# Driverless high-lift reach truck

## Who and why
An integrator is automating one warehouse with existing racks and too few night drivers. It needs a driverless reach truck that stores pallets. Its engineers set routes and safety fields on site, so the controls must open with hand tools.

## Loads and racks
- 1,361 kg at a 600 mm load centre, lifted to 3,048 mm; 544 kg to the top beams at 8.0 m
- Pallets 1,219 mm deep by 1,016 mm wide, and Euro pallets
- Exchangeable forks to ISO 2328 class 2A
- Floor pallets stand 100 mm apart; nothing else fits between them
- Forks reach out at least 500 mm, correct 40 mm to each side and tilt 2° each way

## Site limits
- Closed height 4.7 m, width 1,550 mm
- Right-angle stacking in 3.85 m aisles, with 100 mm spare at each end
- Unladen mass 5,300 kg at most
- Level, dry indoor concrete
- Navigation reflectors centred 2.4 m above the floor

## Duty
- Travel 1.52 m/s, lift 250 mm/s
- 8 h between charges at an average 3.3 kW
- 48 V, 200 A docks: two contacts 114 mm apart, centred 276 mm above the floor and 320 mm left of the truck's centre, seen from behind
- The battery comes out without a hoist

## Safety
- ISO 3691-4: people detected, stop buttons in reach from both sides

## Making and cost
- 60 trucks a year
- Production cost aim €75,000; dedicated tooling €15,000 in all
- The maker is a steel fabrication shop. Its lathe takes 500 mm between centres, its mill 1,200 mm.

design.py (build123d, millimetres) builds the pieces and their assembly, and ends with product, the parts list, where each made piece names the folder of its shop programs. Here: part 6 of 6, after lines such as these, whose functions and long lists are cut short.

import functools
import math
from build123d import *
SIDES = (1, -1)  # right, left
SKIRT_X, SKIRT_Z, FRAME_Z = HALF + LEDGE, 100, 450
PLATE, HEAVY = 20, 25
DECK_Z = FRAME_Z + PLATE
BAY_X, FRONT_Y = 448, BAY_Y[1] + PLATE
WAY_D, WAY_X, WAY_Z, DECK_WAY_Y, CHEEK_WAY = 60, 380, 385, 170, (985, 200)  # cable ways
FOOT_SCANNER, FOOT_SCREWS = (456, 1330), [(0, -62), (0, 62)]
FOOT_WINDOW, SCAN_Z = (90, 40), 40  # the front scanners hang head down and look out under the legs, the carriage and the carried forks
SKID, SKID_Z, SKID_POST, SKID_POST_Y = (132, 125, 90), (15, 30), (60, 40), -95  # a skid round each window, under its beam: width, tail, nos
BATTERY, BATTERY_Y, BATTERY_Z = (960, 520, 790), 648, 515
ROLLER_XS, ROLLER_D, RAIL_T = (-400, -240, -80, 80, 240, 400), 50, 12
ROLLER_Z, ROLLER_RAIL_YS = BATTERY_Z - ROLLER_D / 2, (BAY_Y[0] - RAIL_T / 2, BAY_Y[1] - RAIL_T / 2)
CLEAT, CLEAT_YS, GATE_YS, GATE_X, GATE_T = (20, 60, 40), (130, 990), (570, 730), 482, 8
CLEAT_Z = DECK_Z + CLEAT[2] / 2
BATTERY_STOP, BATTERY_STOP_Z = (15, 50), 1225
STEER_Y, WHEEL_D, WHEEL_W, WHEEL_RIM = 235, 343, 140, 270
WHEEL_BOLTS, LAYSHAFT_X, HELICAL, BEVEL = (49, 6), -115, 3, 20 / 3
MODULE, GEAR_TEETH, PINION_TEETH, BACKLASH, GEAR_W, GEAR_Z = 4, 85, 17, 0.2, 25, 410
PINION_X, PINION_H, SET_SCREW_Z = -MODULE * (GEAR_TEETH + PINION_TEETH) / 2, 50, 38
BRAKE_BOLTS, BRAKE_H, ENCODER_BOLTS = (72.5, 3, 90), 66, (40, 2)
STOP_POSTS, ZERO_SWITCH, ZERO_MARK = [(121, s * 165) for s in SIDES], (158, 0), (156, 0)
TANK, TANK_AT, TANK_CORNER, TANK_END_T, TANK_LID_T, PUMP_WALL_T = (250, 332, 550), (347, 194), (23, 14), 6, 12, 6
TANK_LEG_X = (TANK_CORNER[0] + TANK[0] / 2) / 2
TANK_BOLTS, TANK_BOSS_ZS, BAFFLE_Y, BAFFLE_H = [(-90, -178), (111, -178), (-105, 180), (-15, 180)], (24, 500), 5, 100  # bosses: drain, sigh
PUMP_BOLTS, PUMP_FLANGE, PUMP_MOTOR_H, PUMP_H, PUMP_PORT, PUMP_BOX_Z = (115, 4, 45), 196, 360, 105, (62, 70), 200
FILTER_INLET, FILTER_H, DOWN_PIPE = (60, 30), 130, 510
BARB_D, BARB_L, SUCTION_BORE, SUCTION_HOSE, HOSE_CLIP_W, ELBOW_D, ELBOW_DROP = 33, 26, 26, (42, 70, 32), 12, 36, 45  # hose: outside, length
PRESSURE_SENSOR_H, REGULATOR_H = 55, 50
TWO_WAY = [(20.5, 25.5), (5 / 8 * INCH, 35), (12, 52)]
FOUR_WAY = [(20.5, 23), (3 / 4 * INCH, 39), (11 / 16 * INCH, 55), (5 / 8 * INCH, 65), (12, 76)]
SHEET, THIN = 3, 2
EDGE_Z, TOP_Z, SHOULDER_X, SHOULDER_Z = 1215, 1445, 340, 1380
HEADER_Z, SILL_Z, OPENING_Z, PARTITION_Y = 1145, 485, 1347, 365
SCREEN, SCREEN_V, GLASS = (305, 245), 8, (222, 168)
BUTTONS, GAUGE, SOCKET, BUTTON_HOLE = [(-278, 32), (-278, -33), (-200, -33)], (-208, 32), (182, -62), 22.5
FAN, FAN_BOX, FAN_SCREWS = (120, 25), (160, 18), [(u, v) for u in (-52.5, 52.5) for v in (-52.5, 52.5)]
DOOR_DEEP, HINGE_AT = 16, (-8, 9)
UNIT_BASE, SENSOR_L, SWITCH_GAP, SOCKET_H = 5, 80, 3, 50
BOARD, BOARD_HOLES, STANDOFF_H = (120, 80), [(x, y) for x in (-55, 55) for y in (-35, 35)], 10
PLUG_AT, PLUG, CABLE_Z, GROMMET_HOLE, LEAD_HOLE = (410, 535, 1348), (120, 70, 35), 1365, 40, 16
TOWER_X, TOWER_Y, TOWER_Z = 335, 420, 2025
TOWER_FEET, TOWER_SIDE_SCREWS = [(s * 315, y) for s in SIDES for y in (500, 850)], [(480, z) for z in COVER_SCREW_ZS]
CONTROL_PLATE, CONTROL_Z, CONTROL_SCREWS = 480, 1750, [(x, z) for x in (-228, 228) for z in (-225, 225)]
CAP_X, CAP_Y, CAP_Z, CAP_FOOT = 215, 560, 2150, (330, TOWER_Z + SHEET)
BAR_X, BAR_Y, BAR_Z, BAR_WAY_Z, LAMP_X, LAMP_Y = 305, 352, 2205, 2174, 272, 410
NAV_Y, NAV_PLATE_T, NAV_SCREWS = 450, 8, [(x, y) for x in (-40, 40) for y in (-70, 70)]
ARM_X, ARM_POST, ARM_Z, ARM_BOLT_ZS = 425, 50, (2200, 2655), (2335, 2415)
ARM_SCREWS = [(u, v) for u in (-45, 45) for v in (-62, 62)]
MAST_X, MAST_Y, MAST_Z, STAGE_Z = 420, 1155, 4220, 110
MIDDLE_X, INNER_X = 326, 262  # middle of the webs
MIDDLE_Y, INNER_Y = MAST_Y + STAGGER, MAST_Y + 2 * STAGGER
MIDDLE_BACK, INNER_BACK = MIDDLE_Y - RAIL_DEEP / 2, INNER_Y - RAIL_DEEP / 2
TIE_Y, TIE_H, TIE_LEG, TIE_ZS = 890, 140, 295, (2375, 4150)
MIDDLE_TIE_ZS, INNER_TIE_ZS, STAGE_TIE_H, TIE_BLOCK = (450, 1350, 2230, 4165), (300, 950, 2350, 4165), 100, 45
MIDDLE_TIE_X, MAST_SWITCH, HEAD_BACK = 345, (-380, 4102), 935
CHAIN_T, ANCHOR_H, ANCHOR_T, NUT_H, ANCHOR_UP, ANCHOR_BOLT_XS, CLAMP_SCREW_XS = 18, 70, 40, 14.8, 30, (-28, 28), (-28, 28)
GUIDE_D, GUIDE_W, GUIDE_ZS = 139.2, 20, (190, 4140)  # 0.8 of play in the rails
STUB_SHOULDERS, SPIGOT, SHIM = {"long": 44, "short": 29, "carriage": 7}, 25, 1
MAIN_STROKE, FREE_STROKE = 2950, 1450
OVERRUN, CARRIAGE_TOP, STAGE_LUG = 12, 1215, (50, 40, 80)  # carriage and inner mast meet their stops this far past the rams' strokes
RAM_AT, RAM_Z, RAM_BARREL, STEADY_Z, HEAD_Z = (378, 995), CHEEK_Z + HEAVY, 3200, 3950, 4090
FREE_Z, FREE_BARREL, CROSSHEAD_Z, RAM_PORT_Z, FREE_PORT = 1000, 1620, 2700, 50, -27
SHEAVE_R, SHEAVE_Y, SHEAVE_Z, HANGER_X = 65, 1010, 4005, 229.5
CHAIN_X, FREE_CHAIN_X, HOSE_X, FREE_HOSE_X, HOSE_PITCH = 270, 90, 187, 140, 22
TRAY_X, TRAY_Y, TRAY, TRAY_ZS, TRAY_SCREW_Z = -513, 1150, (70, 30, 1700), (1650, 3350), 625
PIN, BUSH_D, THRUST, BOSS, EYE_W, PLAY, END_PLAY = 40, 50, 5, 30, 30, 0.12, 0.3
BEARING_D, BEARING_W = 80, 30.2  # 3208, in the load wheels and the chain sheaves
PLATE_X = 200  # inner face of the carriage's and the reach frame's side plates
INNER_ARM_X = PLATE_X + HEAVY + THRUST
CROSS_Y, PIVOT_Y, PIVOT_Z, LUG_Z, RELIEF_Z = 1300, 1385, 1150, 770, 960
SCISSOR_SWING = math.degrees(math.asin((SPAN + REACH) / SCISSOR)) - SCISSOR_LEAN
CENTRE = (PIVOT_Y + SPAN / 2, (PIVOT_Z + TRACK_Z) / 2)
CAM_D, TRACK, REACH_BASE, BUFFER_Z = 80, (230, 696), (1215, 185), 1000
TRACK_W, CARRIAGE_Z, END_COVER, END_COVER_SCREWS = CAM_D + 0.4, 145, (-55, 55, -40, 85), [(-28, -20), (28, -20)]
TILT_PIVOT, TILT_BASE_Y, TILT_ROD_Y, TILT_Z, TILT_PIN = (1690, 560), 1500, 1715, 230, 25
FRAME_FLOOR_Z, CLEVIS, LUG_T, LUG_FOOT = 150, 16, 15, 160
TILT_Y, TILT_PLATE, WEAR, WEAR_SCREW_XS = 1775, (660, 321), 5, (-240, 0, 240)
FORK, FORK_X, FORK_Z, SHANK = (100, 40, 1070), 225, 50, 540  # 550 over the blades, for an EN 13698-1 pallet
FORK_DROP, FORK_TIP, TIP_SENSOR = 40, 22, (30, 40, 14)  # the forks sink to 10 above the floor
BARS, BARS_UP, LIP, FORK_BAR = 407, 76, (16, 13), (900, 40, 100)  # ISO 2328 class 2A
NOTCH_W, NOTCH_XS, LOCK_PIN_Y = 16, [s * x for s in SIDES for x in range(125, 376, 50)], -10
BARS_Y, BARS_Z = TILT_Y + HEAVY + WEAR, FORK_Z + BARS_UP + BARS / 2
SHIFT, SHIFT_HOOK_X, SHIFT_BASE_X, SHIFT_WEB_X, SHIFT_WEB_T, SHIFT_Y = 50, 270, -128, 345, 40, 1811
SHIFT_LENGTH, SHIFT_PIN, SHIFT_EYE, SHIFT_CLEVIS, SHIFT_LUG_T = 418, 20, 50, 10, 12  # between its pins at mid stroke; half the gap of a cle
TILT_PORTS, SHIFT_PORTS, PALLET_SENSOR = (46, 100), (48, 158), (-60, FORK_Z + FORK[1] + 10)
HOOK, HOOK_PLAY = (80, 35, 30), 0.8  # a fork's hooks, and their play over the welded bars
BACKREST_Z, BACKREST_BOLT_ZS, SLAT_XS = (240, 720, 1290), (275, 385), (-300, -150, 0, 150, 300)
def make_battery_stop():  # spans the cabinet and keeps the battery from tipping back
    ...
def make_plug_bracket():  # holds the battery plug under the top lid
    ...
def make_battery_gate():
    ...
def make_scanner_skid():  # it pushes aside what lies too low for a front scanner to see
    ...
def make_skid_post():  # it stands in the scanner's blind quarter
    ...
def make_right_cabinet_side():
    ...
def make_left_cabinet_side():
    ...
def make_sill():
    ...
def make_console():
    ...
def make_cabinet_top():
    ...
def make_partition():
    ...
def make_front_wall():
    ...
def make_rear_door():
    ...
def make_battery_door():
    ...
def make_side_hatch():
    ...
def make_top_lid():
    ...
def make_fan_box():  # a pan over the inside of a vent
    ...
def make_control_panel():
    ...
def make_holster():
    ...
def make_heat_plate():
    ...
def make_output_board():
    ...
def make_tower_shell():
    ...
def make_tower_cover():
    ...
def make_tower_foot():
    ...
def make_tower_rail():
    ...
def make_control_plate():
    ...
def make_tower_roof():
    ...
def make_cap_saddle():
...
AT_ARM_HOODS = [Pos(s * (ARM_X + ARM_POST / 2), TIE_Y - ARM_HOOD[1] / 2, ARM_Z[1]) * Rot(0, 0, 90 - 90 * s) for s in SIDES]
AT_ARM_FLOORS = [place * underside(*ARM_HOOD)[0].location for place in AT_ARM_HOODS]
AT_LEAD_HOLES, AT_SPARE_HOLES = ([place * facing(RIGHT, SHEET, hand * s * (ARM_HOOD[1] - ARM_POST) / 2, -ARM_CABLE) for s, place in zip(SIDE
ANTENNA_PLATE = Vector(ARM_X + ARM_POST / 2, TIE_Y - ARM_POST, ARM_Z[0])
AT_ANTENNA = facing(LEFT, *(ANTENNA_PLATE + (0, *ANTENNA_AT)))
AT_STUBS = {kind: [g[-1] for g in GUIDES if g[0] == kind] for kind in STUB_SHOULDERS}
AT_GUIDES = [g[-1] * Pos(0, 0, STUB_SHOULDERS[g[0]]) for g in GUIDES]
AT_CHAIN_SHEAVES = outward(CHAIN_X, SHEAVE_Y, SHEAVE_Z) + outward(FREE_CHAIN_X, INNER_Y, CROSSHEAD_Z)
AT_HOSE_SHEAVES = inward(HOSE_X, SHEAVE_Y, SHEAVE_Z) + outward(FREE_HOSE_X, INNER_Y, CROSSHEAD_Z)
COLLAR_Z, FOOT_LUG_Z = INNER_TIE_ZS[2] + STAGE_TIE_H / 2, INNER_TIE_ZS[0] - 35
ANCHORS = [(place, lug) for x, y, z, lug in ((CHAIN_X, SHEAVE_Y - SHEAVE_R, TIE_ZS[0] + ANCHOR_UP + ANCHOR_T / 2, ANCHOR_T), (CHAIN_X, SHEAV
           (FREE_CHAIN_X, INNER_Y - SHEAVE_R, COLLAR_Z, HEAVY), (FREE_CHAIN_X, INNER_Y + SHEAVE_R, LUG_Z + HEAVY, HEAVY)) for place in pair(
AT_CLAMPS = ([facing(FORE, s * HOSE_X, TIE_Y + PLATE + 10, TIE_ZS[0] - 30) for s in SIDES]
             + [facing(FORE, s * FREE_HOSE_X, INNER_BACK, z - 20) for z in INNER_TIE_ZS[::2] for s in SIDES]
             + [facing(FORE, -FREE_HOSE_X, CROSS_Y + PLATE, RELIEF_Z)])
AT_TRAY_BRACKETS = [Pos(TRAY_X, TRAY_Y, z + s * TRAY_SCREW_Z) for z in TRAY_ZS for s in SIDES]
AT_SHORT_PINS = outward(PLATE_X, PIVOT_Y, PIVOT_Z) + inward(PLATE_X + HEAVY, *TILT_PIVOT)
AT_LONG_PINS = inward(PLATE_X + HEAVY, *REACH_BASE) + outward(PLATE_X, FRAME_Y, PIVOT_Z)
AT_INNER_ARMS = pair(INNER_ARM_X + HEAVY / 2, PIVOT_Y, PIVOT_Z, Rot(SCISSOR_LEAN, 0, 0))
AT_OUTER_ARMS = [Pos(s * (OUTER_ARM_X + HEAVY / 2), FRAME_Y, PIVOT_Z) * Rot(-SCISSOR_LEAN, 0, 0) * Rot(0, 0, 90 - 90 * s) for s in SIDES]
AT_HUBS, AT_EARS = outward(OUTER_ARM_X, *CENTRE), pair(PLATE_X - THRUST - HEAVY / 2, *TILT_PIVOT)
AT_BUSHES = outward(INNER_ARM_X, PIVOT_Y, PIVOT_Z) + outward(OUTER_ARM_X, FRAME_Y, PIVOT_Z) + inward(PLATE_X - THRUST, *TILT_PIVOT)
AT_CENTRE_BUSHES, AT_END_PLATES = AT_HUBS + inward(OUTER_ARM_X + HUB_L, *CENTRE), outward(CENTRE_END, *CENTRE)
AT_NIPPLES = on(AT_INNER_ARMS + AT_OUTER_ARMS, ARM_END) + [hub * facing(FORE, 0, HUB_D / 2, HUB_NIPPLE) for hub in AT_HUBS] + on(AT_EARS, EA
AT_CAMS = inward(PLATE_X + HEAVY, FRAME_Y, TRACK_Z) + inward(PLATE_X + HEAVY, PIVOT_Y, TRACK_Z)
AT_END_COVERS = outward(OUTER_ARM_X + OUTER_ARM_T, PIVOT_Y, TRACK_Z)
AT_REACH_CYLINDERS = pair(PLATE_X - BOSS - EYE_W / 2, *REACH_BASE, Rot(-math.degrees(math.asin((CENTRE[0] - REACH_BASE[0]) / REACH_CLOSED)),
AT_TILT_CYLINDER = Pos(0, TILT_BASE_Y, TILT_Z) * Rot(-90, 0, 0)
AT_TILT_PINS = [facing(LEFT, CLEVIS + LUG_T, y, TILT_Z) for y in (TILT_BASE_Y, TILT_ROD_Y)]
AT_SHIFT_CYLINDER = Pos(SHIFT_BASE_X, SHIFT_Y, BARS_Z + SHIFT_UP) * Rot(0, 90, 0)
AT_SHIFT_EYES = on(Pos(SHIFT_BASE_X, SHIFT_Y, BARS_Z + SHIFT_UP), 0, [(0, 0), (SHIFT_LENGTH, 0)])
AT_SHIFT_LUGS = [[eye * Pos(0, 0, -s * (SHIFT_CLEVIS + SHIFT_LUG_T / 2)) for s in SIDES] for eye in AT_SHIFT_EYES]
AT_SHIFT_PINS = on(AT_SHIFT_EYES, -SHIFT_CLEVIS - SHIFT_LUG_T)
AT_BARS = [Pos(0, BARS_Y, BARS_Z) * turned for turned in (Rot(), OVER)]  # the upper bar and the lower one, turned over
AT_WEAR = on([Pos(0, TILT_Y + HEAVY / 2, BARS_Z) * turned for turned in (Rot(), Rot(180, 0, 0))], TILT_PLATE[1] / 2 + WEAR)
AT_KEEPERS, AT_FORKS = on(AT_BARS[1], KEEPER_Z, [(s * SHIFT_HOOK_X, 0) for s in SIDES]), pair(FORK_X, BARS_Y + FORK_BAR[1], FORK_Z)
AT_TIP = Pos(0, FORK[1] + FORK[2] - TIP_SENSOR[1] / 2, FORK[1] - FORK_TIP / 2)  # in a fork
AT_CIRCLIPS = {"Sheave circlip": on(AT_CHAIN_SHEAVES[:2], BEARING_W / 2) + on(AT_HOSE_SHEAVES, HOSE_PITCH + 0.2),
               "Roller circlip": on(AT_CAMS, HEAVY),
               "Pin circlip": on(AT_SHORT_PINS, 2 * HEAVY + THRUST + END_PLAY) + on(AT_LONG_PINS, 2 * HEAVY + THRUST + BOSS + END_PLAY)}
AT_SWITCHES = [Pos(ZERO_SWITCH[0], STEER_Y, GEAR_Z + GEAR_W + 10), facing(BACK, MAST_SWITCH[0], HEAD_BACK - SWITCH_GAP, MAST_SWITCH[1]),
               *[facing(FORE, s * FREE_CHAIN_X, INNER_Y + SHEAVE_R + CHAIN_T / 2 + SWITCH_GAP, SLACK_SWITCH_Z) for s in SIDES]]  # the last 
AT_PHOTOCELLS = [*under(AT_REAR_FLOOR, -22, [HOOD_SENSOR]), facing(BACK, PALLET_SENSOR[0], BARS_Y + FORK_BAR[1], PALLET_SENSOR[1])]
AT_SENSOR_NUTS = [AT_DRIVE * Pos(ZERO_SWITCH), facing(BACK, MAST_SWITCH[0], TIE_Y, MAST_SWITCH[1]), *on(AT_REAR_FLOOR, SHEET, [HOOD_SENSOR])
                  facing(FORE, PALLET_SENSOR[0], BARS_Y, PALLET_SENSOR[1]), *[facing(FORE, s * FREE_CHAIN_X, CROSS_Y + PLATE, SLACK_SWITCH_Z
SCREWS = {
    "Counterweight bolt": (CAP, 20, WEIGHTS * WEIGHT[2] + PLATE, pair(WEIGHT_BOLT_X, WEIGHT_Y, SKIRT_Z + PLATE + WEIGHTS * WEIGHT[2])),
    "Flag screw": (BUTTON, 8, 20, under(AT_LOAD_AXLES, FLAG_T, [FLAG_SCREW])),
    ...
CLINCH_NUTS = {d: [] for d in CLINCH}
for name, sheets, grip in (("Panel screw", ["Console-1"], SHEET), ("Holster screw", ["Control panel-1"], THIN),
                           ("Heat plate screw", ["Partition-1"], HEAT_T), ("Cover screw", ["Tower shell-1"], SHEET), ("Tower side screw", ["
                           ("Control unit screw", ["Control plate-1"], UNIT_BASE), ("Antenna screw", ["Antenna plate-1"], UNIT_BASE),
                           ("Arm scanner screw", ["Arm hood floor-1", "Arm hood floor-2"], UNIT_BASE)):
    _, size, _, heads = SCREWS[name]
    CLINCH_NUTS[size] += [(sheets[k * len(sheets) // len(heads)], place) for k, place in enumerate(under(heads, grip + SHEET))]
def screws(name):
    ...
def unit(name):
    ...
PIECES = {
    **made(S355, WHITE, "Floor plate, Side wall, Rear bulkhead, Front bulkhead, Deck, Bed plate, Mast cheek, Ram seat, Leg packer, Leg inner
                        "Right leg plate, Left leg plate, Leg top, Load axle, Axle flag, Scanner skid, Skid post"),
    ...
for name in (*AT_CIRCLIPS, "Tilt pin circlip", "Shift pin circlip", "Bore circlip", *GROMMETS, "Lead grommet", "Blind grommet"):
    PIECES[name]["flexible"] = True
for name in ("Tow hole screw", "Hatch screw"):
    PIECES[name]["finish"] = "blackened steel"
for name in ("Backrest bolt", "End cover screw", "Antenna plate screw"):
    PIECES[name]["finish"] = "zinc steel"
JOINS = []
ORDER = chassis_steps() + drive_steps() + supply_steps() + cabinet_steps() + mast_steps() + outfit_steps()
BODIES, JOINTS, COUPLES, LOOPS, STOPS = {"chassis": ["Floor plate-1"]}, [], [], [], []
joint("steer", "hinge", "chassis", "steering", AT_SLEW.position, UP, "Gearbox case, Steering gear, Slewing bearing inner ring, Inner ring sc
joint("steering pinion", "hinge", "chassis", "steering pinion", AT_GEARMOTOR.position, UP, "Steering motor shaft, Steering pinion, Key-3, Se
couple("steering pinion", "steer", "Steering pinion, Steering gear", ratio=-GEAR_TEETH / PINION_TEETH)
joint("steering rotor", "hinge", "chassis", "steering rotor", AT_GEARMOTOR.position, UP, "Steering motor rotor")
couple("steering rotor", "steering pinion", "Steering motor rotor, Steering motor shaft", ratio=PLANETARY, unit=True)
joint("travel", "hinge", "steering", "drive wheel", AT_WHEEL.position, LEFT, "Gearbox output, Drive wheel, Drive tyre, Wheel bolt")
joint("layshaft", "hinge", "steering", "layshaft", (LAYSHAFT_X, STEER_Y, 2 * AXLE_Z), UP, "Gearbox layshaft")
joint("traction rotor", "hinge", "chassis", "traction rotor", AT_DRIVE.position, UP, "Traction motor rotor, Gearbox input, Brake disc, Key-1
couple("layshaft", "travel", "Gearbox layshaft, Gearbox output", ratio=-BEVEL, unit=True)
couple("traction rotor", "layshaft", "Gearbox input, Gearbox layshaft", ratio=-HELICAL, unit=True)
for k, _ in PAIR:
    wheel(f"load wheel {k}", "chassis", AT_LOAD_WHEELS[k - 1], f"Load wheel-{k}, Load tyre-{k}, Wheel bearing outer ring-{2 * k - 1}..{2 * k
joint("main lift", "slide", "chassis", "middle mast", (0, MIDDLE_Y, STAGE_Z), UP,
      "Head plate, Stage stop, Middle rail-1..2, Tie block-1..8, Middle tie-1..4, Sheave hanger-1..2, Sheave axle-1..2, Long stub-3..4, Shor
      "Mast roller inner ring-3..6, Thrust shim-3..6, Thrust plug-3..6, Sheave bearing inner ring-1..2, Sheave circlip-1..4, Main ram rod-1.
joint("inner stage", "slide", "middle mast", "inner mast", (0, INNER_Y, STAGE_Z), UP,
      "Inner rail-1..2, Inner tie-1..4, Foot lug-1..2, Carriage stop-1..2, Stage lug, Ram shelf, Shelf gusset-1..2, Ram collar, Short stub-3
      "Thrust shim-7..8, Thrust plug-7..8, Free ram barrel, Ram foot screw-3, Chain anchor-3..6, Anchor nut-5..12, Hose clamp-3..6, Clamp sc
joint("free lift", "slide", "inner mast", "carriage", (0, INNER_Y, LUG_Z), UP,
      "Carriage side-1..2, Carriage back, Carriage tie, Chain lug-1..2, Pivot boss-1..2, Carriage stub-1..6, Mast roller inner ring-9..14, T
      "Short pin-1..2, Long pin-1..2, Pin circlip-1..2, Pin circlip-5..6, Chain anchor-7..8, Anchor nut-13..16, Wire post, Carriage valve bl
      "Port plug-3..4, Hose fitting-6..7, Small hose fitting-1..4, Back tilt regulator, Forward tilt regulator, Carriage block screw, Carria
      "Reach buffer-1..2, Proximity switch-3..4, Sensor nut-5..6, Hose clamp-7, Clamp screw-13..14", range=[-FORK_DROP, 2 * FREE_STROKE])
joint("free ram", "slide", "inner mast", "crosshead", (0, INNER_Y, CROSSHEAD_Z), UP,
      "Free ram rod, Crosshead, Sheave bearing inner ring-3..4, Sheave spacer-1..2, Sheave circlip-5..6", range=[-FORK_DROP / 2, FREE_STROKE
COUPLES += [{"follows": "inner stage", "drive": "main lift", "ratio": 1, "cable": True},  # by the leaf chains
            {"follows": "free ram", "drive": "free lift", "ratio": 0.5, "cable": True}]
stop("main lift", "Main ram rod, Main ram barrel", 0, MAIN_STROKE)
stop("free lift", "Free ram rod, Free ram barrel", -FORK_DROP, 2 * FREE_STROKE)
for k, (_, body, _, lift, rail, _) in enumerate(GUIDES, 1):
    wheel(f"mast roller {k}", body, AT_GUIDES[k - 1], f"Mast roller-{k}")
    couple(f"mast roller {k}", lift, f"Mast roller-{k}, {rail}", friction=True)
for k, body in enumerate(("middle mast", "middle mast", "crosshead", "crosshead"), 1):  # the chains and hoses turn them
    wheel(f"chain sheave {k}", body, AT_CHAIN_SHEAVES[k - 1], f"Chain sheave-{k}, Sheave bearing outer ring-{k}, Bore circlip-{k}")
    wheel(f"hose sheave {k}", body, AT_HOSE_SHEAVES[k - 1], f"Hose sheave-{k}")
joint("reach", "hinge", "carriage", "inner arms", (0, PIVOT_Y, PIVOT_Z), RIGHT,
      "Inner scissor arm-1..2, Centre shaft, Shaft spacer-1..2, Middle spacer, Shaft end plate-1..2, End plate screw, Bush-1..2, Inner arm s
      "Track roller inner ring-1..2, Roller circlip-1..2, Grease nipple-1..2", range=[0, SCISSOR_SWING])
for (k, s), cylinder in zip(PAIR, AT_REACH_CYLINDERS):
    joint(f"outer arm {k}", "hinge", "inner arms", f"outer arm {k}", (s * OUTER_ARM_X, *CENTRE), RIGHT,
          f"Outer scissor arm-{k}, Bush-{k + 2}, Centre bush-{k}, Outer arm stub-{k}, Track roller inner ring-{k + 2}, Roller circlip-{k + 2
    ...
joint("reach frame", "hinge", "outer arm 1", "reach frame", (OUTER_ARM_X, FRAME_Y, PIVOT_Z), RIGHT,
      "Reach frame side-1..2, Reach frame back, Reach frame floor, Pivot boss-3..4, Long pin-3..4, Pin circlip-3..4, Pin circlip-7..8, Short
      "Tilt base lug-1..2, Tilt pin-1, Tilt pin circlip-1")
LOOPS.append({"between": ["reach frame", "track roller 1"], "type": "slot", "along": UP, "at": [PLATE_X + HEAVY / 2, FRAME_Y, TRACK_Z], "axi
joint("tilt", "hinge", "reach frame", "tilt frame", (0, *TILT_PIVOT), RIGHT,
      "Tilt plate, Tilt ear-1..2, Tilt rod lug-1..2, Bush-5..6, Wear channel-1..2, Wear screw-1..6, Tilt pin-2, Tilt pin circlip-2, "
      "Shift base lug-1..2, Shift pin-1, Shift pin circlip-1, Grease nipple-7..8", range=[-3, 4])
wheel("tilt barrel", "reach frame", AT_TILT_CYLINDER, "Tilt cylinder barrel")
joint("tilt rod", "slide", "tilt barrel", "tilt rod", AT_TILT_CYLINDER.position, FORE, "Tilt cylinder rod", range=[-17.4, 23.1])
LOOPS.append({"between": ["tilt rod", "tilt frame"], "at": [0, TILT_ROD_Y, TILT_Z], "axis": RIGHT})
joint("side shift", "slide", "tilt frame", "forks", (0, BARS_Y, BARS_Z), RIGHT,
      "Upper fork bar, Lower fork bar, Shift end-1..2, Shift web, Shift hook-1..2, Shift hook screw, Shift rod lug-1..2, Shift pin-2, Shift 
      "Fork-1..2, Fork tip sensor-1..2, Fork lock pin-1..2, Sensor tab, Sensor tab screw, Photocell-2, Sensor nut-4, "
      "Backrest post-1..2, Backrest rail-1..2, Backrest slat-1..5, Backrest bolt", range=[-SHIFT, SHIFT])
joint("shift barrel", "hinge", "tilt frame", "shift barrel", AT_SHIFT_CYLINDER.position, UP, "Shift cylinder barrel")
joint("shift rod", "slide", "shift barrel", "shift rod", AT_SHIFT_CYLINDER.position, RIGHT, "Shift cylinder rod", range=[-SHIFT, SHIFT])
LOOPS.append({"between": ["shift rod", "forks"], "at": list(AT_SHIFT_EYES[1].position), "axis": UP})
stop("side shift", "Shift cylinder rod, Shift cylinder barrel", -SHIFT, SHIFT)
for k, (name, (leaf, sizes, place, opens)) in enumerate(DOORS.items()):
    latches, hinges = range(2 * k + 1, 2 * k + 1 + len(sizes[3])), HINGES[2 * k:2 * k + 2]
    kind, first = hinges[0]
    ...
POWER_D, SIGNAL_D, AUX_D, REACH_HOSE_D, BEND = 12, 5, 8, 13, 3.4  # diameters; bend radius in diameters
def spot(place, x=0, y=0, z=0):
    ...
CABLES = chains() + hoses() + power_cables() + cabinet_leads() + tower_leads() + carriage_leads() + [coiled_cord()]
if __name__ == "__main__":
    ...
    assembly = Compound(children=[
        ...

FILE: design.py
        *copies(make_scanner_skid(), pair(*FOOT_SCANNER, SKID_Z[0])),  # Scanner skid
        *copies(make_skid_post(), pair(FOOT_SCANNER[0], FOOT_SCANNER[1] + SKID_POST_Y, SKID_Z[1])),  # Skid post
        *copies(make_scanner_window(*FOOT_WINDOW), under(AT_FOOT_SCANNERS, SKIRT_Z - SCAN_Z - FOOT_WINDOW[1] / 2)),  # Front scanner window
        AT_WIRE_ENCODER * make_wire_encoder(),  # Height encoder-1
        *copies(make_battery_roller(), [facing(FORE, x, sum(ROLLER_RAIL_YS) / 2, ROLLER_Z) for x in ROLLER_XS]),  # Battery roller
        Pos(0, BATTERY_Y, BATTERY_Z) * make_battery_tray(),  # Battery tray-1
        Pos(0, BATTERY_Y, BATTERY_Z) * make_battery_cells(),  # Battery cells-1
        *copies(make_battery_gate(), pair(GATE_X + GATE_T / 2, sum(GATE_YS) / 2, CLEAT_Z)),  # Battery gate

        AT_DRIVE * Pos(0, 0, -HEAVY) * make_drive_plate(),  # Drive plate-1
        AT_SLEW * make_slewing_outer_ring(),  # Slewing bearing outer ring-1
        AT_SLEW * make_slewing_inner_ring(),  # Slewing bearing inner ring-1
        Pos(0, STEER_Y, GEAR_Z) * make_steering_gear(),  # Steering gear-1
        AT_GEARBOX * make_gearbox_case(),  # Gearbox case-1
        AT_GEARBOX * make_gearbox_input(),  # Gearbox input-1
        AT_GEARBOX * Pos(LAYSHAFT_X, 0) * make_gearbox_layshaft(),  # Gearbox layshaft-1
        AT_WHEEL * make_gearbox_output(),  # Gearbox output-1
        AT_WHEEL * make_drive_wheel(),  # Drive wheel-1
        AT_WHEEL * make_tyre(WHEEL_D, WHEEL_RIM, WHEEL_W),  # Drive tyre-1
        AT_DRIVE * make_traction_stator(),  # Traction motor stator-1
        AT_DRIVE * make_traction_rotor(),  # Traction motor rotor-1
        AT_BRAKE * make_brake_body(),  # Brake body-1
        AT_BRAKE * make_brake_disc(),  # Brake disc-1
        AT_BRAKE * Pos(0, 0, BRAKE_H) * make_motor_encoder(),  # Motor encoder-1
        AT_GEARMOTOR * make_gearmotor_case(),  # Steering motor-1
        AT_GEARMOTOR * make_gearmotor_shaft(),  # Steering motor shaft-1
        AT_GEARMOTOR * make_gearmotor_rotor(),  # Steering motor rotor-1
        AT_PINION * make_steering_pinion(),  # Steering pinion-1
        *copies(make_key(), AT_KEYS),  # Key
        AT_PINION * facing(RIGHT, 25.5, 0, SET_SCREW_Z) * make_set_screw(),  # Set screw-1
        *copies(make_stop_post(), on(AT_DRIVE, -HEAVY, STOP_POSTS)),  # Stop post
        *copies(make_barrel_sensor(), AT_SWITCHES),  # Proximity switch

        AT_PUMP * make_pump_motor(),  # Pump motor-1
        AT_GEAR_PUMP * make_gear_pump(),  # Gear pump-1
        AT_GEAR_PUMP * Pos(0, 0, PUMP_H) * make_suction_elbow(),  # Suction elbow-1
        AT_STRAINER * make_suction_strainer(),  # Suction strainer-1
        AT_STRAINER * make_weld_socket(),  # Strainer socket-1
        AT_SUCTION_HOSE * make_suction_hose(),  # Suction hose-1
        *copies(make_hose_clip(), [AT_SUCTION_HOSE * Pos(0, 0, z) for z in (HOSE_CLIP_W, SUCTION_HOSE[1] - HOSE_CLIP_W)]),  # Hose clip
        AT_SHELF * make_pump_shelf(),  # Pump shelf-1
        AT_TANK * make_tank_pump_wall(),  # Tank pump wall-1
        AT_TANK * Pos(0, 0, -TANK_END_T) * make_tank_floor(),  # Tank floor-1
        AT_TANK * make_tank_port_wall(),  # Tank port wall-1
        AT_TANK * make_tank_wall(),  # Tank wall-1
        AT_TANK * Pos(0, 0, TANK[2]) * make_tank_lid(),  # Tank lid-1
        AT_TANK * Pos(TANK_LEG_X, BAFFLE_Y) * make_tank_baffle(),  # Tank baffle-1
        *copies(make_tank_boss(), AT_TANK_BOSSES),  # Tank boss
        AT_TANK_BOSSES[0] * Pos(0, 0, 12) * make_screw_in(22, 12, 27, 24, 10),  # Drain plug-1
        AT_TANK_BOSSES[1] * Pos(0, 0, 12) * make_screw_in(22, 12, 27, 24, 10),  # Sight glass-1
        AT_FILTER * make_return_filter(),  # Return filter-1
        AT_FILLER * make_screw_in(22, 12, 27, 48, 45),  # Breather cap-1
        AT_MANIFOLDS[0] * make_lift_valve_block(),  # Lift valve block-1
        AT_MANIFOLDS[1] * make_carriage_valve_block(),  # Carriage valve block-1
        *copies(make_cartridge_valve(TWO_WAY), AT_POPPETS),  # Poppet valve
        *copies(make_cartridge_valve(TWO_WAY), AT_RETURN_VALVES[::2]),  # Lowering valve
        AT_RETURN_VALVES[1] * make_cartridge_valve(TWO_WAY, coil=False),  # Check valve-1
        *copies(make_cartridge_valve(FOUR_WAY), AT_CARRIAGE_VALVES),  # Carriage valve
        *copies(make_hose_fitting(22, 27, 14), AT_FITTINGS["Large hose fitting"]),  # Large hose fitting
        *copies(make_hose_fitting(18, 24, 10), AT_FITTINGS["Hose fitting"]),  # Hose fitting
        *copies(make_hose_fitting(14, 19, 8), AT_FITTINGS["Small hose fitting"]),  # Small hose fitting
        *copies(make_screw_in(14, 12, 19, 16, 10), AT_FITTINGS["Port plug"]),  # Port plug
        *copies(make_screw_in(18, 12, 24, 22, PRESSURE_SENSOR_H), AT_PRESSURE_SENSORS),  # Pressure sensor
        AT_PORTS[1]["A2"] * make_hose_fitting(14, 19, 4, REGULATOR_H),  # Back tilt regulator-1
        AT_PORTS[1]["B2"] * make_hose_fitting(14, 19, 4, REGULATOR_H),  # Forward tilt regulator-1

        Pos() * make_right_cabinet_side(),  # Right cabinet side-1
        Pos() * make_left_cabinet_side(),  # Left cabinet side-1
        Pos(0, 0, DECK_Z) * make_sill(),  # Sill-1
        Pos() * make_console(),  # Console-1
        Pos() * make_cabinet_top(),  # Cabinet top-1
        Pos(0, PARTITION_Y, 0) * make_partition(),  # Partition-1
        Pos(0, FRONT_Y, 0) * make_front_wall(),  # Front wall-1
        *copies(make_rear_door(), [DOORS[name][2] for name in ("right door", "left door")]),  # Rear door
        DOORS["battery door"][2] * make_battery_door(),  # Battery door-1
        DOORS["side hatch"][2] * make_side_hatch(),  # Side hatch-1
        *copies(make_hinge_base(), AT_HINGES[:6]),  # Hinge base
        *copies(make_hinge_leaf(), AT_HINGES[:6]),  # Hinge leaf
        *copies(make_hinge_base(), AT_HINGES[6:]),  # Friction hinge base
        *copies(make_hinge_leaf(), AT_HINGES[6:]),  # Friction hinge leaf
        *copies(make_latch_housing(), AT_LATCHES),  # Latch housing
        *copies(make_latch_lever(), AT_LATCHES),  # Latch lever
        *copies(make_latch_cam(), on(AT_LATCHES, -DOOR_DEEP - SHEET)),  # Latch cam
        *copies(make_ring_nut(), under(AT_LATCHES, THIN)),  # Latch nut
        DOORS["top lid"][2] * make_top_lid(),  # Top lid-1
        Pos(0, PARTITION_Y + SHEET, BATTERY_STOP_Z) * make_battery_stop(),  # Battery stop-1
        Pos(PLUG_AT[0], 0, 0) * make_plug_bracket(),  # Plug bracket-1
        *copies(make_fan_box(), AT_FANS),  # Fan box
        *copies(make_fan(), on(AT_FANS, FAN_BOX[1])),  # Fan
        AT_PANEL * Pos(0, 0, -SHEET) * make_control_panel(),  # Control panel-1
        AT_PANEL * Pos(0, SCREEN_V) * make_screen(),  # Touchscreen-1
        AT_PANEL * Pos(0, SCREEN_V, 8) * make_screen_glass(),  # Screen glass-1
        *copies(make_panel_device((30, 0), (30, 9), (24, 11), (24, 8), (22, 8), (22, 12, 2), (0, 12)), on(AT_PANEL, 0, BUTTONS[1:])),  # Push button
        AT_PANEL * Pos(BUTTONS[0]) * make_key_switch(),  # Key switch-1
        AT_PANEL * Pos(GAUGE) * make_gauge(),  # Charge gauge-1
        AT_PANEL * Pos(SOCKET) * make_panel_device((32, 0), (32, 22), (26, 24), (24, 42), (12, SOCKET_H), (0, SOCKET_H)),  # Pendant socket-1
        AT_HOLSTER * make_holster(),  # Holster-1
        AT_HOLSTER * Pos(0, 0, THIN) * make_pendant(),  # Pendant-1
        *copies(make_panel_device((50, 0), (50, 1), (30, 1), (30, 11), (0, 11)), AT_STOPS),  # Emergency stop body
        *copies(make_stop_head(), on(AT_STOPS, 11)),  # Emergency stop head
        *copies(make_ring_nut(), AT_RING_NUTS),  # Ring nut
        Pos(0, PARTITION_Y, 0) * make_heat_plate(),  # Heat plate-1
        unit("Traction controller"),  # Traction controller-1
        unit("Pump controller"),  # Pump controller-1
        unit("Steering controller"),  # Steering controller-1
        unit("Converter"),  # Converter-1
        unit("Line contactor"),  # Line contactor-1
        unit("Second contactor"),  # Second contactor-1
        unit("Charge fuse"),  # Charge fuse-1
        unit("Main fuse"),  # Main fuse-1
        unit("Control fuses"),  # Control fuses-1
        unit("Charge contactor"),  # Charge contactor-1
        unit("Battery plug"),  # Battery plug-1
        *copies(make_standoff(), on(AT_BOARD, 0, BOARD_HOLES)),  # Standoff
        AT_BOARD * Pos(0, 0, STANDOFF_H) * make_output_board(),  # Output board-1
        *copies(make_harness_seal(), AT_GROMMETS["Harness seal"]),  # Harness seal
        *copies(make_grommet(LEAD_HOLE, 19, SIGNAL_D), AT_GROMMETS["Lead seal"]),  # Lead seal
        *copies(make_grommet(GROMMET_HOLE, 44, 34), AT_GROMMETS["Grommet"]),  # Grommet
        *copies(make_grommet(WAY_D, 64, 50, PLATE), AT_GROMMETS["Chassis grommet"]),  # Chassis grommet
        *copies(make_grommet(GROMMET_HOLE, 44, 30, HEAVY), AT_GROMMETS["Plate grommet"]),  # Plate grommet

        Pos() * make_tower_shell(),  # Tower shell-1
        Pos() * make_tower_cover(),  # Tower cover-1
        *copies(make_tower_foot(), on(Pos(), TOP_Z, TOWER_FEET)),  # Tower foot
        *copies(make_tower_rail(), [Pos(0, FRONT_Y - SHEET, CONTROL_Z + z) for _, z in CONTROL_SCREWS[:2]]),  # Tower rail
        Pos(0, CONTROL_Y, CONTROL_Z) * make_control_plate(),  # Control plate-1
        unit("Vehicle computer"),  # Vehicle computer-1
        unit("Safety controller"),  # Safety controller-1
        unit("Radio"),  # Radio-1
        unit("Ethernet switch"),  # Ethernet switch-1
        *copies(make_pull(), AT_PULLS),  # Flush pull
        Pos(0, 0, TOWER_Z) * make_tower_roof(),  # Tower roof-1
        Pos() * make_cap_face(),  # Cap face-1
        Pos(0, CAP_Y, 0) * make_cap_back(),  # Cap back-1
        Pos() * make_cap_saddle(),  # Cap saddle-1
        Pos() * make_lamp_bar(),  # Lamp bar-1
        Pos(0, NAV_Y, BAR_Z) * make_scanner_pad(),  # Scanner pad-1

        AT_NAV * make_flanged_scanner(124, 116, 165, NAV_SCREWS, 6.6),  # Navigation scanner-1
        AT_NAV * Pos(0, 0, 165) * make_scanner_window(96, 80),  # Navigation scanner window-1
        *copies(make_panel_device((46, 0), (46, 35), (60, 45), (60, 60), (0, 60)), AT_LAMPS),  # Beacon base
        *copies(make_lamp_lens(), on(AT_LAMPS, 60)),  # Beacon lens
        AT_SOUNDER * make_panel_device((42, 0), (42, 20, 3), (10, 20), (10, 14), (0, 14)),  # Sounder-1
        AT_REAR_HOOD * make_rear_hood(),  # Rear hood-1
        AT_REAR_FLOOR * make_rear_hood_floor(),  # Rear hood floor-1
        *copies(make_barrel_sensor(), AT_PHOTOCELLS),  # Photocell
        *copies(make_nut(18, 24, 4), AT_SENSOR_NUTS),  # Sensor nut
        *copies(make_arm_post(), [Pos(s * ARM_X, TIE_Y - ARM_POST / 2, ARM_Z[0]) * Rot(0, 0, 90 - 90 * s) for s in SIDES]),  # Arm post
        *copies(make_post_sleeve(), under(SCREWS["Arm bolt"][3])),  # Post sleeve
        *copies(make_post_cap(), pair(ARM_X, TIE_Y - ARM_POST / 2, ARM_Z[1] - SHEET)),  # Post cap
        *copies(make_arm_hood(), AT_ARM_HOODS),  # Arm hood
        *copies(make_grommet(LEAD_HOLE, 19, 8), AT_LEAD_HOLES + [facing(FORE, 0, BAR_Y + SHEET, BAR_WAY_Z)]),  # Lead grommet
        *copies(make_grommet(LEAD_HOLE, 19, 0), AT_SPARE_HOLES),  # Blind grommet
        *copies(make_arm_hood_floor(), AT_ARM_FLOORS),  # Arm hood floor
        *copies(make_flanged_scanner(100, 100, 14, ARM_SCREWS, 5.5, sunk=45), on(AT_ARM_FLOORS, SHEET)),  # Side scanner
        *copies(make_scanner_window(84, 28), on(AT_ARM_FLOORS, SHEET + 14)),  # Side scanner window
        Pos(ANTENNA_PLATE) * make_antenna_plate(),  # Antenna plate-1
        AT_ANTENNA * make_antenna(),  # Antenna-1

        Pos(MAST_X, MAST_Y, SKIRT_Z) * make_right_outer_rail(),  # Right outer rail-1
        Pos(-MAST_X, MAST_Y, SKIRT_Z) * make_left_outer_rail(),  # Left outer rail-1
        Pos(0, TIE_Y, TIE_ZS[0]) * make_anchor_tie(),  # Anchor tie-1
        Pos(0, TIE_Y, TIE_ZS[1]) * make_top_tie(),  # Top tie-1
        *copies(make_tie_leg(), [p for z in TIE_ZS for p in pair(MAST_X + PLATE / 2, TIE_Y + PLATE, z)]),  # Tie leg
        *copies(make_ram_steady(), pair(MAST_X + PLATE / 2, RAM_AT[1], STEADY_Z)),  # Ram steady
        *copies(make_anchor_block(), pair(CHAIN_X, TIE_Y + PLATE, TIE_ZS[0] + ANCHOR_UP)),  # Anchor block
        *copies(make_tray_bracket(), AT_TRAY_BRACKETS),  # Tray bracket
        *copies(make_cable_tray(), [Pos(TRAY_X, TRAY_Y, z) for z in TRAY_ZS]),  # Cable tray
        *copies(make_middle_rail(), pair(MIDDLE_X, MIDDLE_Y, STAGE_Z)),  # Middle rail
        *copies(make_inner_rail(), pair(INNER_X, INNER_Y, STAGE_Z)),  # Inner rail
        *copies(make_tie_block(), [p for z in MIDDLE_TIE_ZS for p in pair(MIDDLE_TIE_X - TIE_BLOCK / 2, MIDDLE_BACK - TIE_BLOCK / 2, z)]),  # Tie block
        *copies(make_middle_tie(), [Pos(0, MIDDLE_BACK - TIE_BLOCK - PLATE / 2, z) for z in MIDDLE_TIE_ZS]),  # Middle tie
        Pos(0, 0, HEAD_Z) * make_head_plate(),  # Head plate-1
        *copies(make_sheave_hanger(), pair(HANGER_X, SHEAVE_Y, SHEAVE_Z)),  # Sheave hanger
        *copies(make_sheave_axle(), outward(HANGER_X, SHEAVE_Y, SHEAVE_Z)),  # Sheave axle
        *copies(make_inner_tie(), [Pos(0, INNER_BACK, z) for z in INNER_TIE_ZS]),  # Inner tie
        *copies(make_foot_lug(), [Pos(s * CHAIN_X, INNER_BACK - PLATE, FOOT_LUG_Z + HEAVY / 2) * Rot(0, 90 - 90 * s, 180) for s in SIDES]),  # Foot lug
        *copies(make_carriage_stop(), pair(PLATE_X + HEAVY / 2 - THRUST, INNER_BACK, CARRIAGE_TOP + 2 * FREE_STROKE + OVERRUN)),  # Carriage stop
        Pos(0, SHEAVE_Y, HEAD_Z) * make_stage_stop(),  # Stage stop-1
        Pos(0, INNER_BACK - PLATE, INNER_TIE_ZS[1]) * make_stage_lug(),  # Stage lug-1
        Pos(0, INNER_Y, FREE_Z) * make_ram_shelf(),  # Ram shelf-1
        *copies(make_shelf_gusset(), pair(35, INNER_BACK, FREE_Z - HEAVY)),  # Shelf gusset
        Pos(0, INNER_Y, COLLAR_Z) * make_ram_collar(),  # Ram collar-1
        *copies(make_long_stub(), AT_STUBS["long"]),  # Long stub
        *copies(make_short_stub(), AT_STUBS["short"]),  # Short stub
        *copies(make_carriage_stub(), AT_STUBS["carriage"]),  # Carriage stub
        *copies(make_inner_ring(80, GUIDE_W), AT_GUIDES),  # Mast roller inner ring
        *copies(make_outer_ring(80, GUIDE_D, GUIDE_W), AT_GUIDES),  # Mast roller
        *copies(make_thrust_shim(), on(AT_GUIDES, GUIDE_W)),  # Thrust shim
        *copies(make_thrust_plug(), on(AT_GUIDES, GUIDE_W + SHIM)),  # Thrust plug
        *copies(make_ram_barrel(65, 50, RAM_BARREL, 180, STEADY_Z - RAM_Z), pair(*RAM_AT, RAM_Z)[:1] + pair(*RAM_AT, RAM_Z, ROUND)[1:]),  # Main ram barrel
        *copies(make_main_ram_rod(), pair(*RAM_AT, RAM_Z)),  # Main ram rod
        Pos(0, INNER_Y, FREE_Z) * make_ram_barrel(90, 70, FREE_BARREL, FREE_PORT),  # Free ram barrel-1
        Pos(0, INNER_Y, FREE_Z) * make_free_ram_rod(),  # Free ram rod-1
        facing(RIGHT, 0, INNER_Y, CROSSHEAD_Z) * make_crosshead(),  # Crosshead-1
        *copies(make_chain_sheave(), AT_CHAIN_SHEAVES),  # Chain sheave
        *copies(make_inner_ring(60, BEARING_W), on(AT_CHAIN_SHEAVES, -BEARING_W / 2)),  # Sheave bearing inner ring
        *copies(make_outer_ring(60, BEARING_D, BEARING_W), on(AT_CHAIN_SHEAVES, -BEARING_W / 2)),  # Sheave bearing outer ring
        *copies(make_bore_circlip(), on(AT_CHAIN_SHEAVES, BEARING_W / 2)),  # Bore circlip
        *copies(make_sheave_spacer(), on(AT_CHAIN_SHEAVES[2:], BEARING_W / 2)),  # Sheave spacer
        *copies(make_hose_sheave(), AT_HOSE_SHEAVES),  # Hose sheave
        *copies(make_chain_anchor(), [place for place, _ in ANCHORS]),  # Chain anchor
        *copies(make_nut(16, 24, NUT_H), [p for place, lug in ANCHORS for p in [place, *under(place, lug)]]),  # Anchor nut
        *copies(make_clamp_packer(), on(AT_CLAMPS[:2], -10)),  # Clamp packer
        *copies(make_hose_clamp(), AT_CLAMPS),  # Hose clamp

        *copies(make_carriage_side(), pair(PLATE_X + HEAVY / 2, 0, 0)),  # Carriage side
        Pos(0, CROSS_Y, 0) * make_carriage_back(),  # Carriage back-1
        Pos(0, CROSS_Y, CARRIAGE_Z + 5) * make_carriage_tie(),  # Carriage tie-1
        *copies(make_chain_lug(), pair(FREE_CHAIN_X, CROSS_Y, LUG_Z, ROUND)),  # Chain lug
        facing(BACK, 0, CROSS_Y, LUG_Z + 10) * make_screw_in(8, 13, 13, 10, 26),  # Wire post-1
        unit("Carriage module"),  # Carriage module-1
        *copies(make_buffer(), [facing(FORE, s * (PLATE_X + HEAVY / 2), PIVOT_Y + CAM_D, BUFFER_Z) for s in SIDES]),  # Reach buffer
        *copies(make_pivot_boss(), on(AT_LONG_PINS, HEAVY)),  # Pivot boss
        *copies(make_short_pin(), AT_SHORT_PINS),  # Short pin
        *copies(make_long_pin(), AT_LONG_PINS),  # Long pin
        *copies(make_inner_scissor_arm(), AT_INNER_ARMS),  # Inner scissor arm
        *copies(make_outer_scissor_arm(), AT_OUTER_ARMS),  # Outer scissor arm
        *copies(make_arm_hub(), AT_HUBS),  # Arm hub
        *copies(make_arm_end_cover(), AT_END_COVERS),  # Arm end cover
        *copies(make_bush(), AT_BUSHES),  # Bush
        *copies(make_centre_bush(), AT_CENTRE_BUSHES),  # Centre bush
        *copies(make_shaft_end_plate(), AT_END_PLATES),  # Shaft end plate
        *copies(make_grease_nipple_nipple(), AT_NIPPLES),  # Grease nipple
        *copies(make_inner_arm_stub(), on(AT_CAMS[:2], -THRUST)),  # Inner arm stub
        *copies(make_outer_arm_stub(), on(AT_CAMS[2:], -THRUST - BOSS)),  # Outer arm stub
        *copies(make_inner_ring(58, HEAVY), AT_CAMS),  # Track roller inner ring
        *copies(make_outer_ring(58, CAM_D, HEAVY, inset=0.5), AT_CAMS),  # Track roller
        facing(RIGHT, 0, *CENTRE) * make_centre_shaft(),  # Centre shaft-1
        *copies(make_shaft_spacer(), inward(INNER_ARM_X, *CENTRE)),  # Shaft spacer
        facing(LEFT, PLATE_X - BOSS - EYE_W - END_PLAY, *CENTRE) * make_middle_spacer(),  # Middle spacer-1
        *copies(make_reach_barrel(), AT_REACH_CYLINDERS),  # Reach cylinder barrel
        *copies(make_reach_rod(), AT_REACH_CYLINDERS),  # Reach cylinder rod
        *copies(make_reach_frame_side(), pair(PLATE_X + HEAVY / 2, 0, 0)),  # Reach frame side
        Pos(0, 1690, 950) * make_reach_frame_back(),  # Reach frame back-1
        Pos(0, 0, FRAME_FLOOR_Z) * make_reach_frame_floor(),  # Reach frame floor-1
        *copies(make_tilt_base_lug(), pair(CLEVIS + LUG_T / 2, TILT_BASE_Y, TILT_Z)),  # Tilt base lug
        AT_TILT_CYLINDER * make_tilt_barrel(),  # Tilt cylinder barrel-1
        AT_TILT_CYLINDER * make_tilt_rod(),  # Tilt cylinder rod-1
        *copies(make_tilt_pin(), AT_TILT_PINS),  # Tilt pin
        *copies(make_circlip(TILT_PIN), on(AT_TILT_PINS, 2 * (CLEVIS + LUG_T) + END_PLAY)),  # Tilt pin circlip
        Pos(0, TILT_Y, BARS_Z) * make_tilt_plate(),  # Tilt plate-1
        *copies(make_tilt_ear(), AT_EARS),  # Tilt ear
        *copies(make_tilt_rod_lug(), pair(CLEVIS + LUG_T / 2, TILT_ROD_Y, TILT_Z)),  # Tilt rod lug
        *copies(make_wear_channel(), AT_WEAR),  # Wear channel
        *copies(make_countersunk_screw(), on(AT_WEAR, -0.5, [(x, 0) for x in WEAR_SCREW_XS])),  # Wear screw
        AT_SHIFT_CYLINDER * make_shift_barrel(),  # Shift cylinder barrel-1
        AT_SHIFT_CYLINDER * make_shift_rod(),  # Shift cylinder rod-1
        *copies(make_shift_base_lug(), AT_SHIFT_LUGS[0]),  # Shift base lug
        *copies(make_shift_rod_lug(), AT_SHIFT_LUGS[1]),  # Shift rod lug
        *copies(make_shift_pin(), AT_SHIFT_PINS),  # Shift pin
        *copies(make_circlip(SHIFT_PIN), on(AT_SHIFT_EYES, SHIFT_CLEVIS + SHIFT_LUG_T + END_PLAY)),  # Shift pin circlip
        AT_BARS[0] * Pos(0, 0, BARS / 2) * make_upper_fork_bar(),  # Upper fork bar-1
        AT_BARS[1] * Pos(0, 0, BARS / 2) * make_lower_fork_bar(),  # Lower fork bar-1
        Pos(PALLET_SENSOR[0], BARS_Y, PALLET_SENSOR[1]) * make_sensor_tab(),  # Sensor tab-1
        *copies(make_shift_end(), pair((FORK_BAR[0] - HEAVY) / 2, BARS_Y, BARS_Z)),  # Shift end
        Pos(SHIFT_WEB_X, BARS_Y, BARS_Z) * make_shift_web(),  # Shift web-1
        *copies(make_shift_hook(), AT_KEEPERS),  # Shift hook
        *copies(make_fork(), AT_FORKS),  # Fork
        *copies(make_tip_sensor(), [fork * AT_TIP for fork in AT_FORKS]),  # Fork tip sensor
        *copies(make_lock_pin(), on(AT_FORKS, BARS_UP + BARS + HOOK[2] + 1 - LIP[1], [(0, LOCK_PIN_Y)])),  # Fork lock pin
        *copies(make_backrest_post(), pair(FORK_BAR[0] / 2 + 5, BARS_Y, BACKREST_Z[0])),  # Backrest post
        *copies(make_backrest_rail(), [Pos(0, BARS_Y + 55, z) for z in (BACKREST_Z[1] + 5, BACKREST_Z[2] - 5)]),  # Backrest rail
        *copies(make_backrest_slat(), [Pos(x, BARS_Y + 55, sum(BACKREST_Z[1:]) / 2) for x in SLAT_XS]),  # Backrest slat

        *copies(make_circlip(PIN), AT_CIRCLIPS["Sheave circlip"]),  # Sheave circlip
        *copies(make_circlip(PIN), AT_CIRCLIPS["Roller circlip"]),  # Roller circlip
        *copies(make_circlip(PIN), AT_CIRCLIPS["Pin circlip"]),  # Pin circlip
        *copies(make_clinch_nut(5), [place for _, place in CLINCH_NUTS[5]]),  # Clinch nut M5
        *copies(make_clinch_nut(6), [place for _, place in CLINCH_NUTS[6]]),  # Clinch nut M6
        *screws("Counterweight bolt"),  # Counterweight bolt
        *screws("Flag screw"),  # Flag screw
        *screws("Tow hole screw"),  # Tow hole screw
        *screws("Hatch screw"),  # Hatch screw
        *screws("Contact screw"),  # Contact screw
        *screws("Rear scanner screw"),  # Rear scanner screw
        *screws("Guard screw"),  # Guard screw
        *screws("Bed screw"),  # Bed screw
        *screws("Gate screw"),  # Gate screw
        *screws("Cabinet screw"),  # Cabinet screw
        *screws("Inner ring screw"),  # Inner ring screw
        *screws("Outer ring screw"),  # Outer ring screw
        *screws("Zero mark screw"),  # Zero mark screw
        *screws("Wheel bolt"),  # Wheel bolt
        *screws("Drive plate screw"),  # Drive plate screw
        *screws("Stop post screw"),  # Stop post screw
        *screws("Motor screw"),  # Motor screw
        *screws("Gearmotor screw"),  # Gearmotor screw
        *screws("Brake screw"),  # Brake screw
        *screws("Encoder screw"),  # Encoder screw
        *screws("Pump screw"),  # Pump screw
        *screws("Tank screw"),  # Tank screw
        *screws("Main block screw"),  # Main block screw
        *screws("Carriage block screw"),  # Carriage block screw
        *screws("Panel screw"),  # Panel screw
        *screws("Screen screw"),  # Screen screw
        *screws("Holster screw"),  # Holster screw
        *screws("Fan screw"),  # Fan screw
        *screws("Heat plate screw"),  # Heat plate screw
        *screws("Power unit screw"),  # Power unit screw
        *screws("Control unit screw"),  # Control unit screw
        *screws("Plug screw"),  # Plug screw
        *screws("Board screw"),  # Board screw
        *screws("Module screw"),  # Module screw
        *screws("End cover screw"),  # End cover screw
        *screws("Antenna plate screw"),  # Antenna plate screw
        *screws("Shift hook screw"),  # Shift hook screw
        *screws("Tower screw"),  # Tower screw
        *screws("Control plate screw"),  # Control plate screw
        *screws("Cover screw"),  # Cover screw
        *screws("Tower side screw"),  # Tower side screw
        *screws("Navigation screw"),  # Navigation screw
        *screws("Arm scanner screw"),  # Arm scanner screw
        *screws("Antenna screw"),  # Antenna screw
        *screws("Arm bolt"),  # Arm bolt
        *screws("Mast bolt"),  # Mast bolt
        *screws("Ram foot screw"),  # Ram foot screw
        *screws("Ram head screw"),  # Ram head screw
        *screws("Ram steady screw"),  # Ram steady screw
        *screws("Anchor block screw"),  # Anchor block screw
        *screws("Clamp screw"),  # Clamp screw
        *screws("Tray screw"),  # Tray screw
        *screws("Sensor tab screw"),  # Sensor tab screw
        *screws("End plate screw"),  # End plate screw
        *screws("Backrest bolt"),  # Backrest bolt
    ])

    product = {
        "name": "Driverless high-lift reach truck (forklift AGV)",
        "yearly": 60,
        "pieces": PIECES,
        "bodies": BODIES,
        "joins": JOINS,
        "joints": JOINTS,
        "stops": STOPS,
        "loops": LOOPS,
        "couples": COUPLES,
        "drives": [
            {"joint": "travel", "by": ["Traction motor stator-1", "Traction motor rotor-1"], "rated": 500, "peak": 1000, "speed": 508, "brake": True, "with": "steer"},
            {"joint": "steer", "by": ["Steering motor-1", "Steering motor rotor-1"], "rated": 650, "peak": 1000, "speed": 45},
            # The cylinders need 140 bar at most for their rated force, and the relief opens at 170; the valves hold the load.
            {"joint": "main lift", "by": ["Main ram barrel-1", "Main ram rod-1"], "rated": 55000, "peak": 66000, "speed": 125},
            {"joint": "free lift", "by": ["Free ram barrel-1", "Free ram rod-1"], "rated": 26500, "peak": 32000, "speed": 250},
            {"joint": "reach", "by": ["Reach cylinder barrel-1", "Reach cylinder rod-1"], "rated": 11000, "peak": 13500, "speed": 12},
            {"joint": "tilt", "by": ["Tilt cylinder barrel-1", "Tilt cylinder rod-1"], "rated": 14000, "peak": 17000, "speed": 2},
            {"joint": "side shift", "by": ["Shift cylinder barrel-1", "Shift cylinder rod-1"], "rated": 20500, "peak": 25000, "speed": 50},
        ],
        # 1361 kg holds up to 3048 mm of lift, and falls to 544 kg at the top
        "tools": [{"on": "Fork-1", "at": [FORK_X, BARS_Y + FORK_BAR[1] + FORK[1] + 600, FORK_Z + FORK[1]], "payload_kg": 1361}],
        "rolls": {"along": FORE, "wheels": [["travel", "Drive tyre-1"], ["load wheel 1", "Load tyre-1"], ["load wheel 2", "Load tyre-2"]], "driven_by": "travel"},
        "carries": [{"on": ["Fork-1", "Fork-2"], "newtons": 13350}],
        "cables": CABLES,
        "order": ORDER,
        "show": [{"move": {"steer": 90}, "seconds": 0.6},
                 {"move": {"steer": 0, "free lift": -FORK_DROP}, "seconds": 0.6},
                 {"move": {"travel": 360, "free lift": 2 * FREE_STROKE}, "seconds": 1.6},
                 {"move": {"main lift": 1500}, "seconds": 1.2},
                 {"move": {"reach": SCISSOR_SWING, "side shift": SHIFT}, "seconds": 1},
                 {"move": {"main lift": 1560, "tilt": 4}, "seconds": 0.5},
                 {"move": {"reach": 0, "side shift": 0}, "seconds": 0.8},
                 {"move": {"main lift": 0}, "seconds": 1},
                 {"move": {"travel": 0, "free lift": 0, "tilt": 0}, "seconds": 1.4}],
        "spec": {"grams": 4509000, "size": [1360, None, MAST_Z], "volts": 48, "watts": 3300, "run_hours": 8,
                 "flows": [{"of": "oil", "bar": 0.1, "bore": 14, "in": spot(AT_FILTER, 0, FILTER_INLET[0] - 6, FILTER_INLET[1]),
                            "out": spot(AT_GEAR_PUMP, z=PUMP_H - 10)}]},
    }
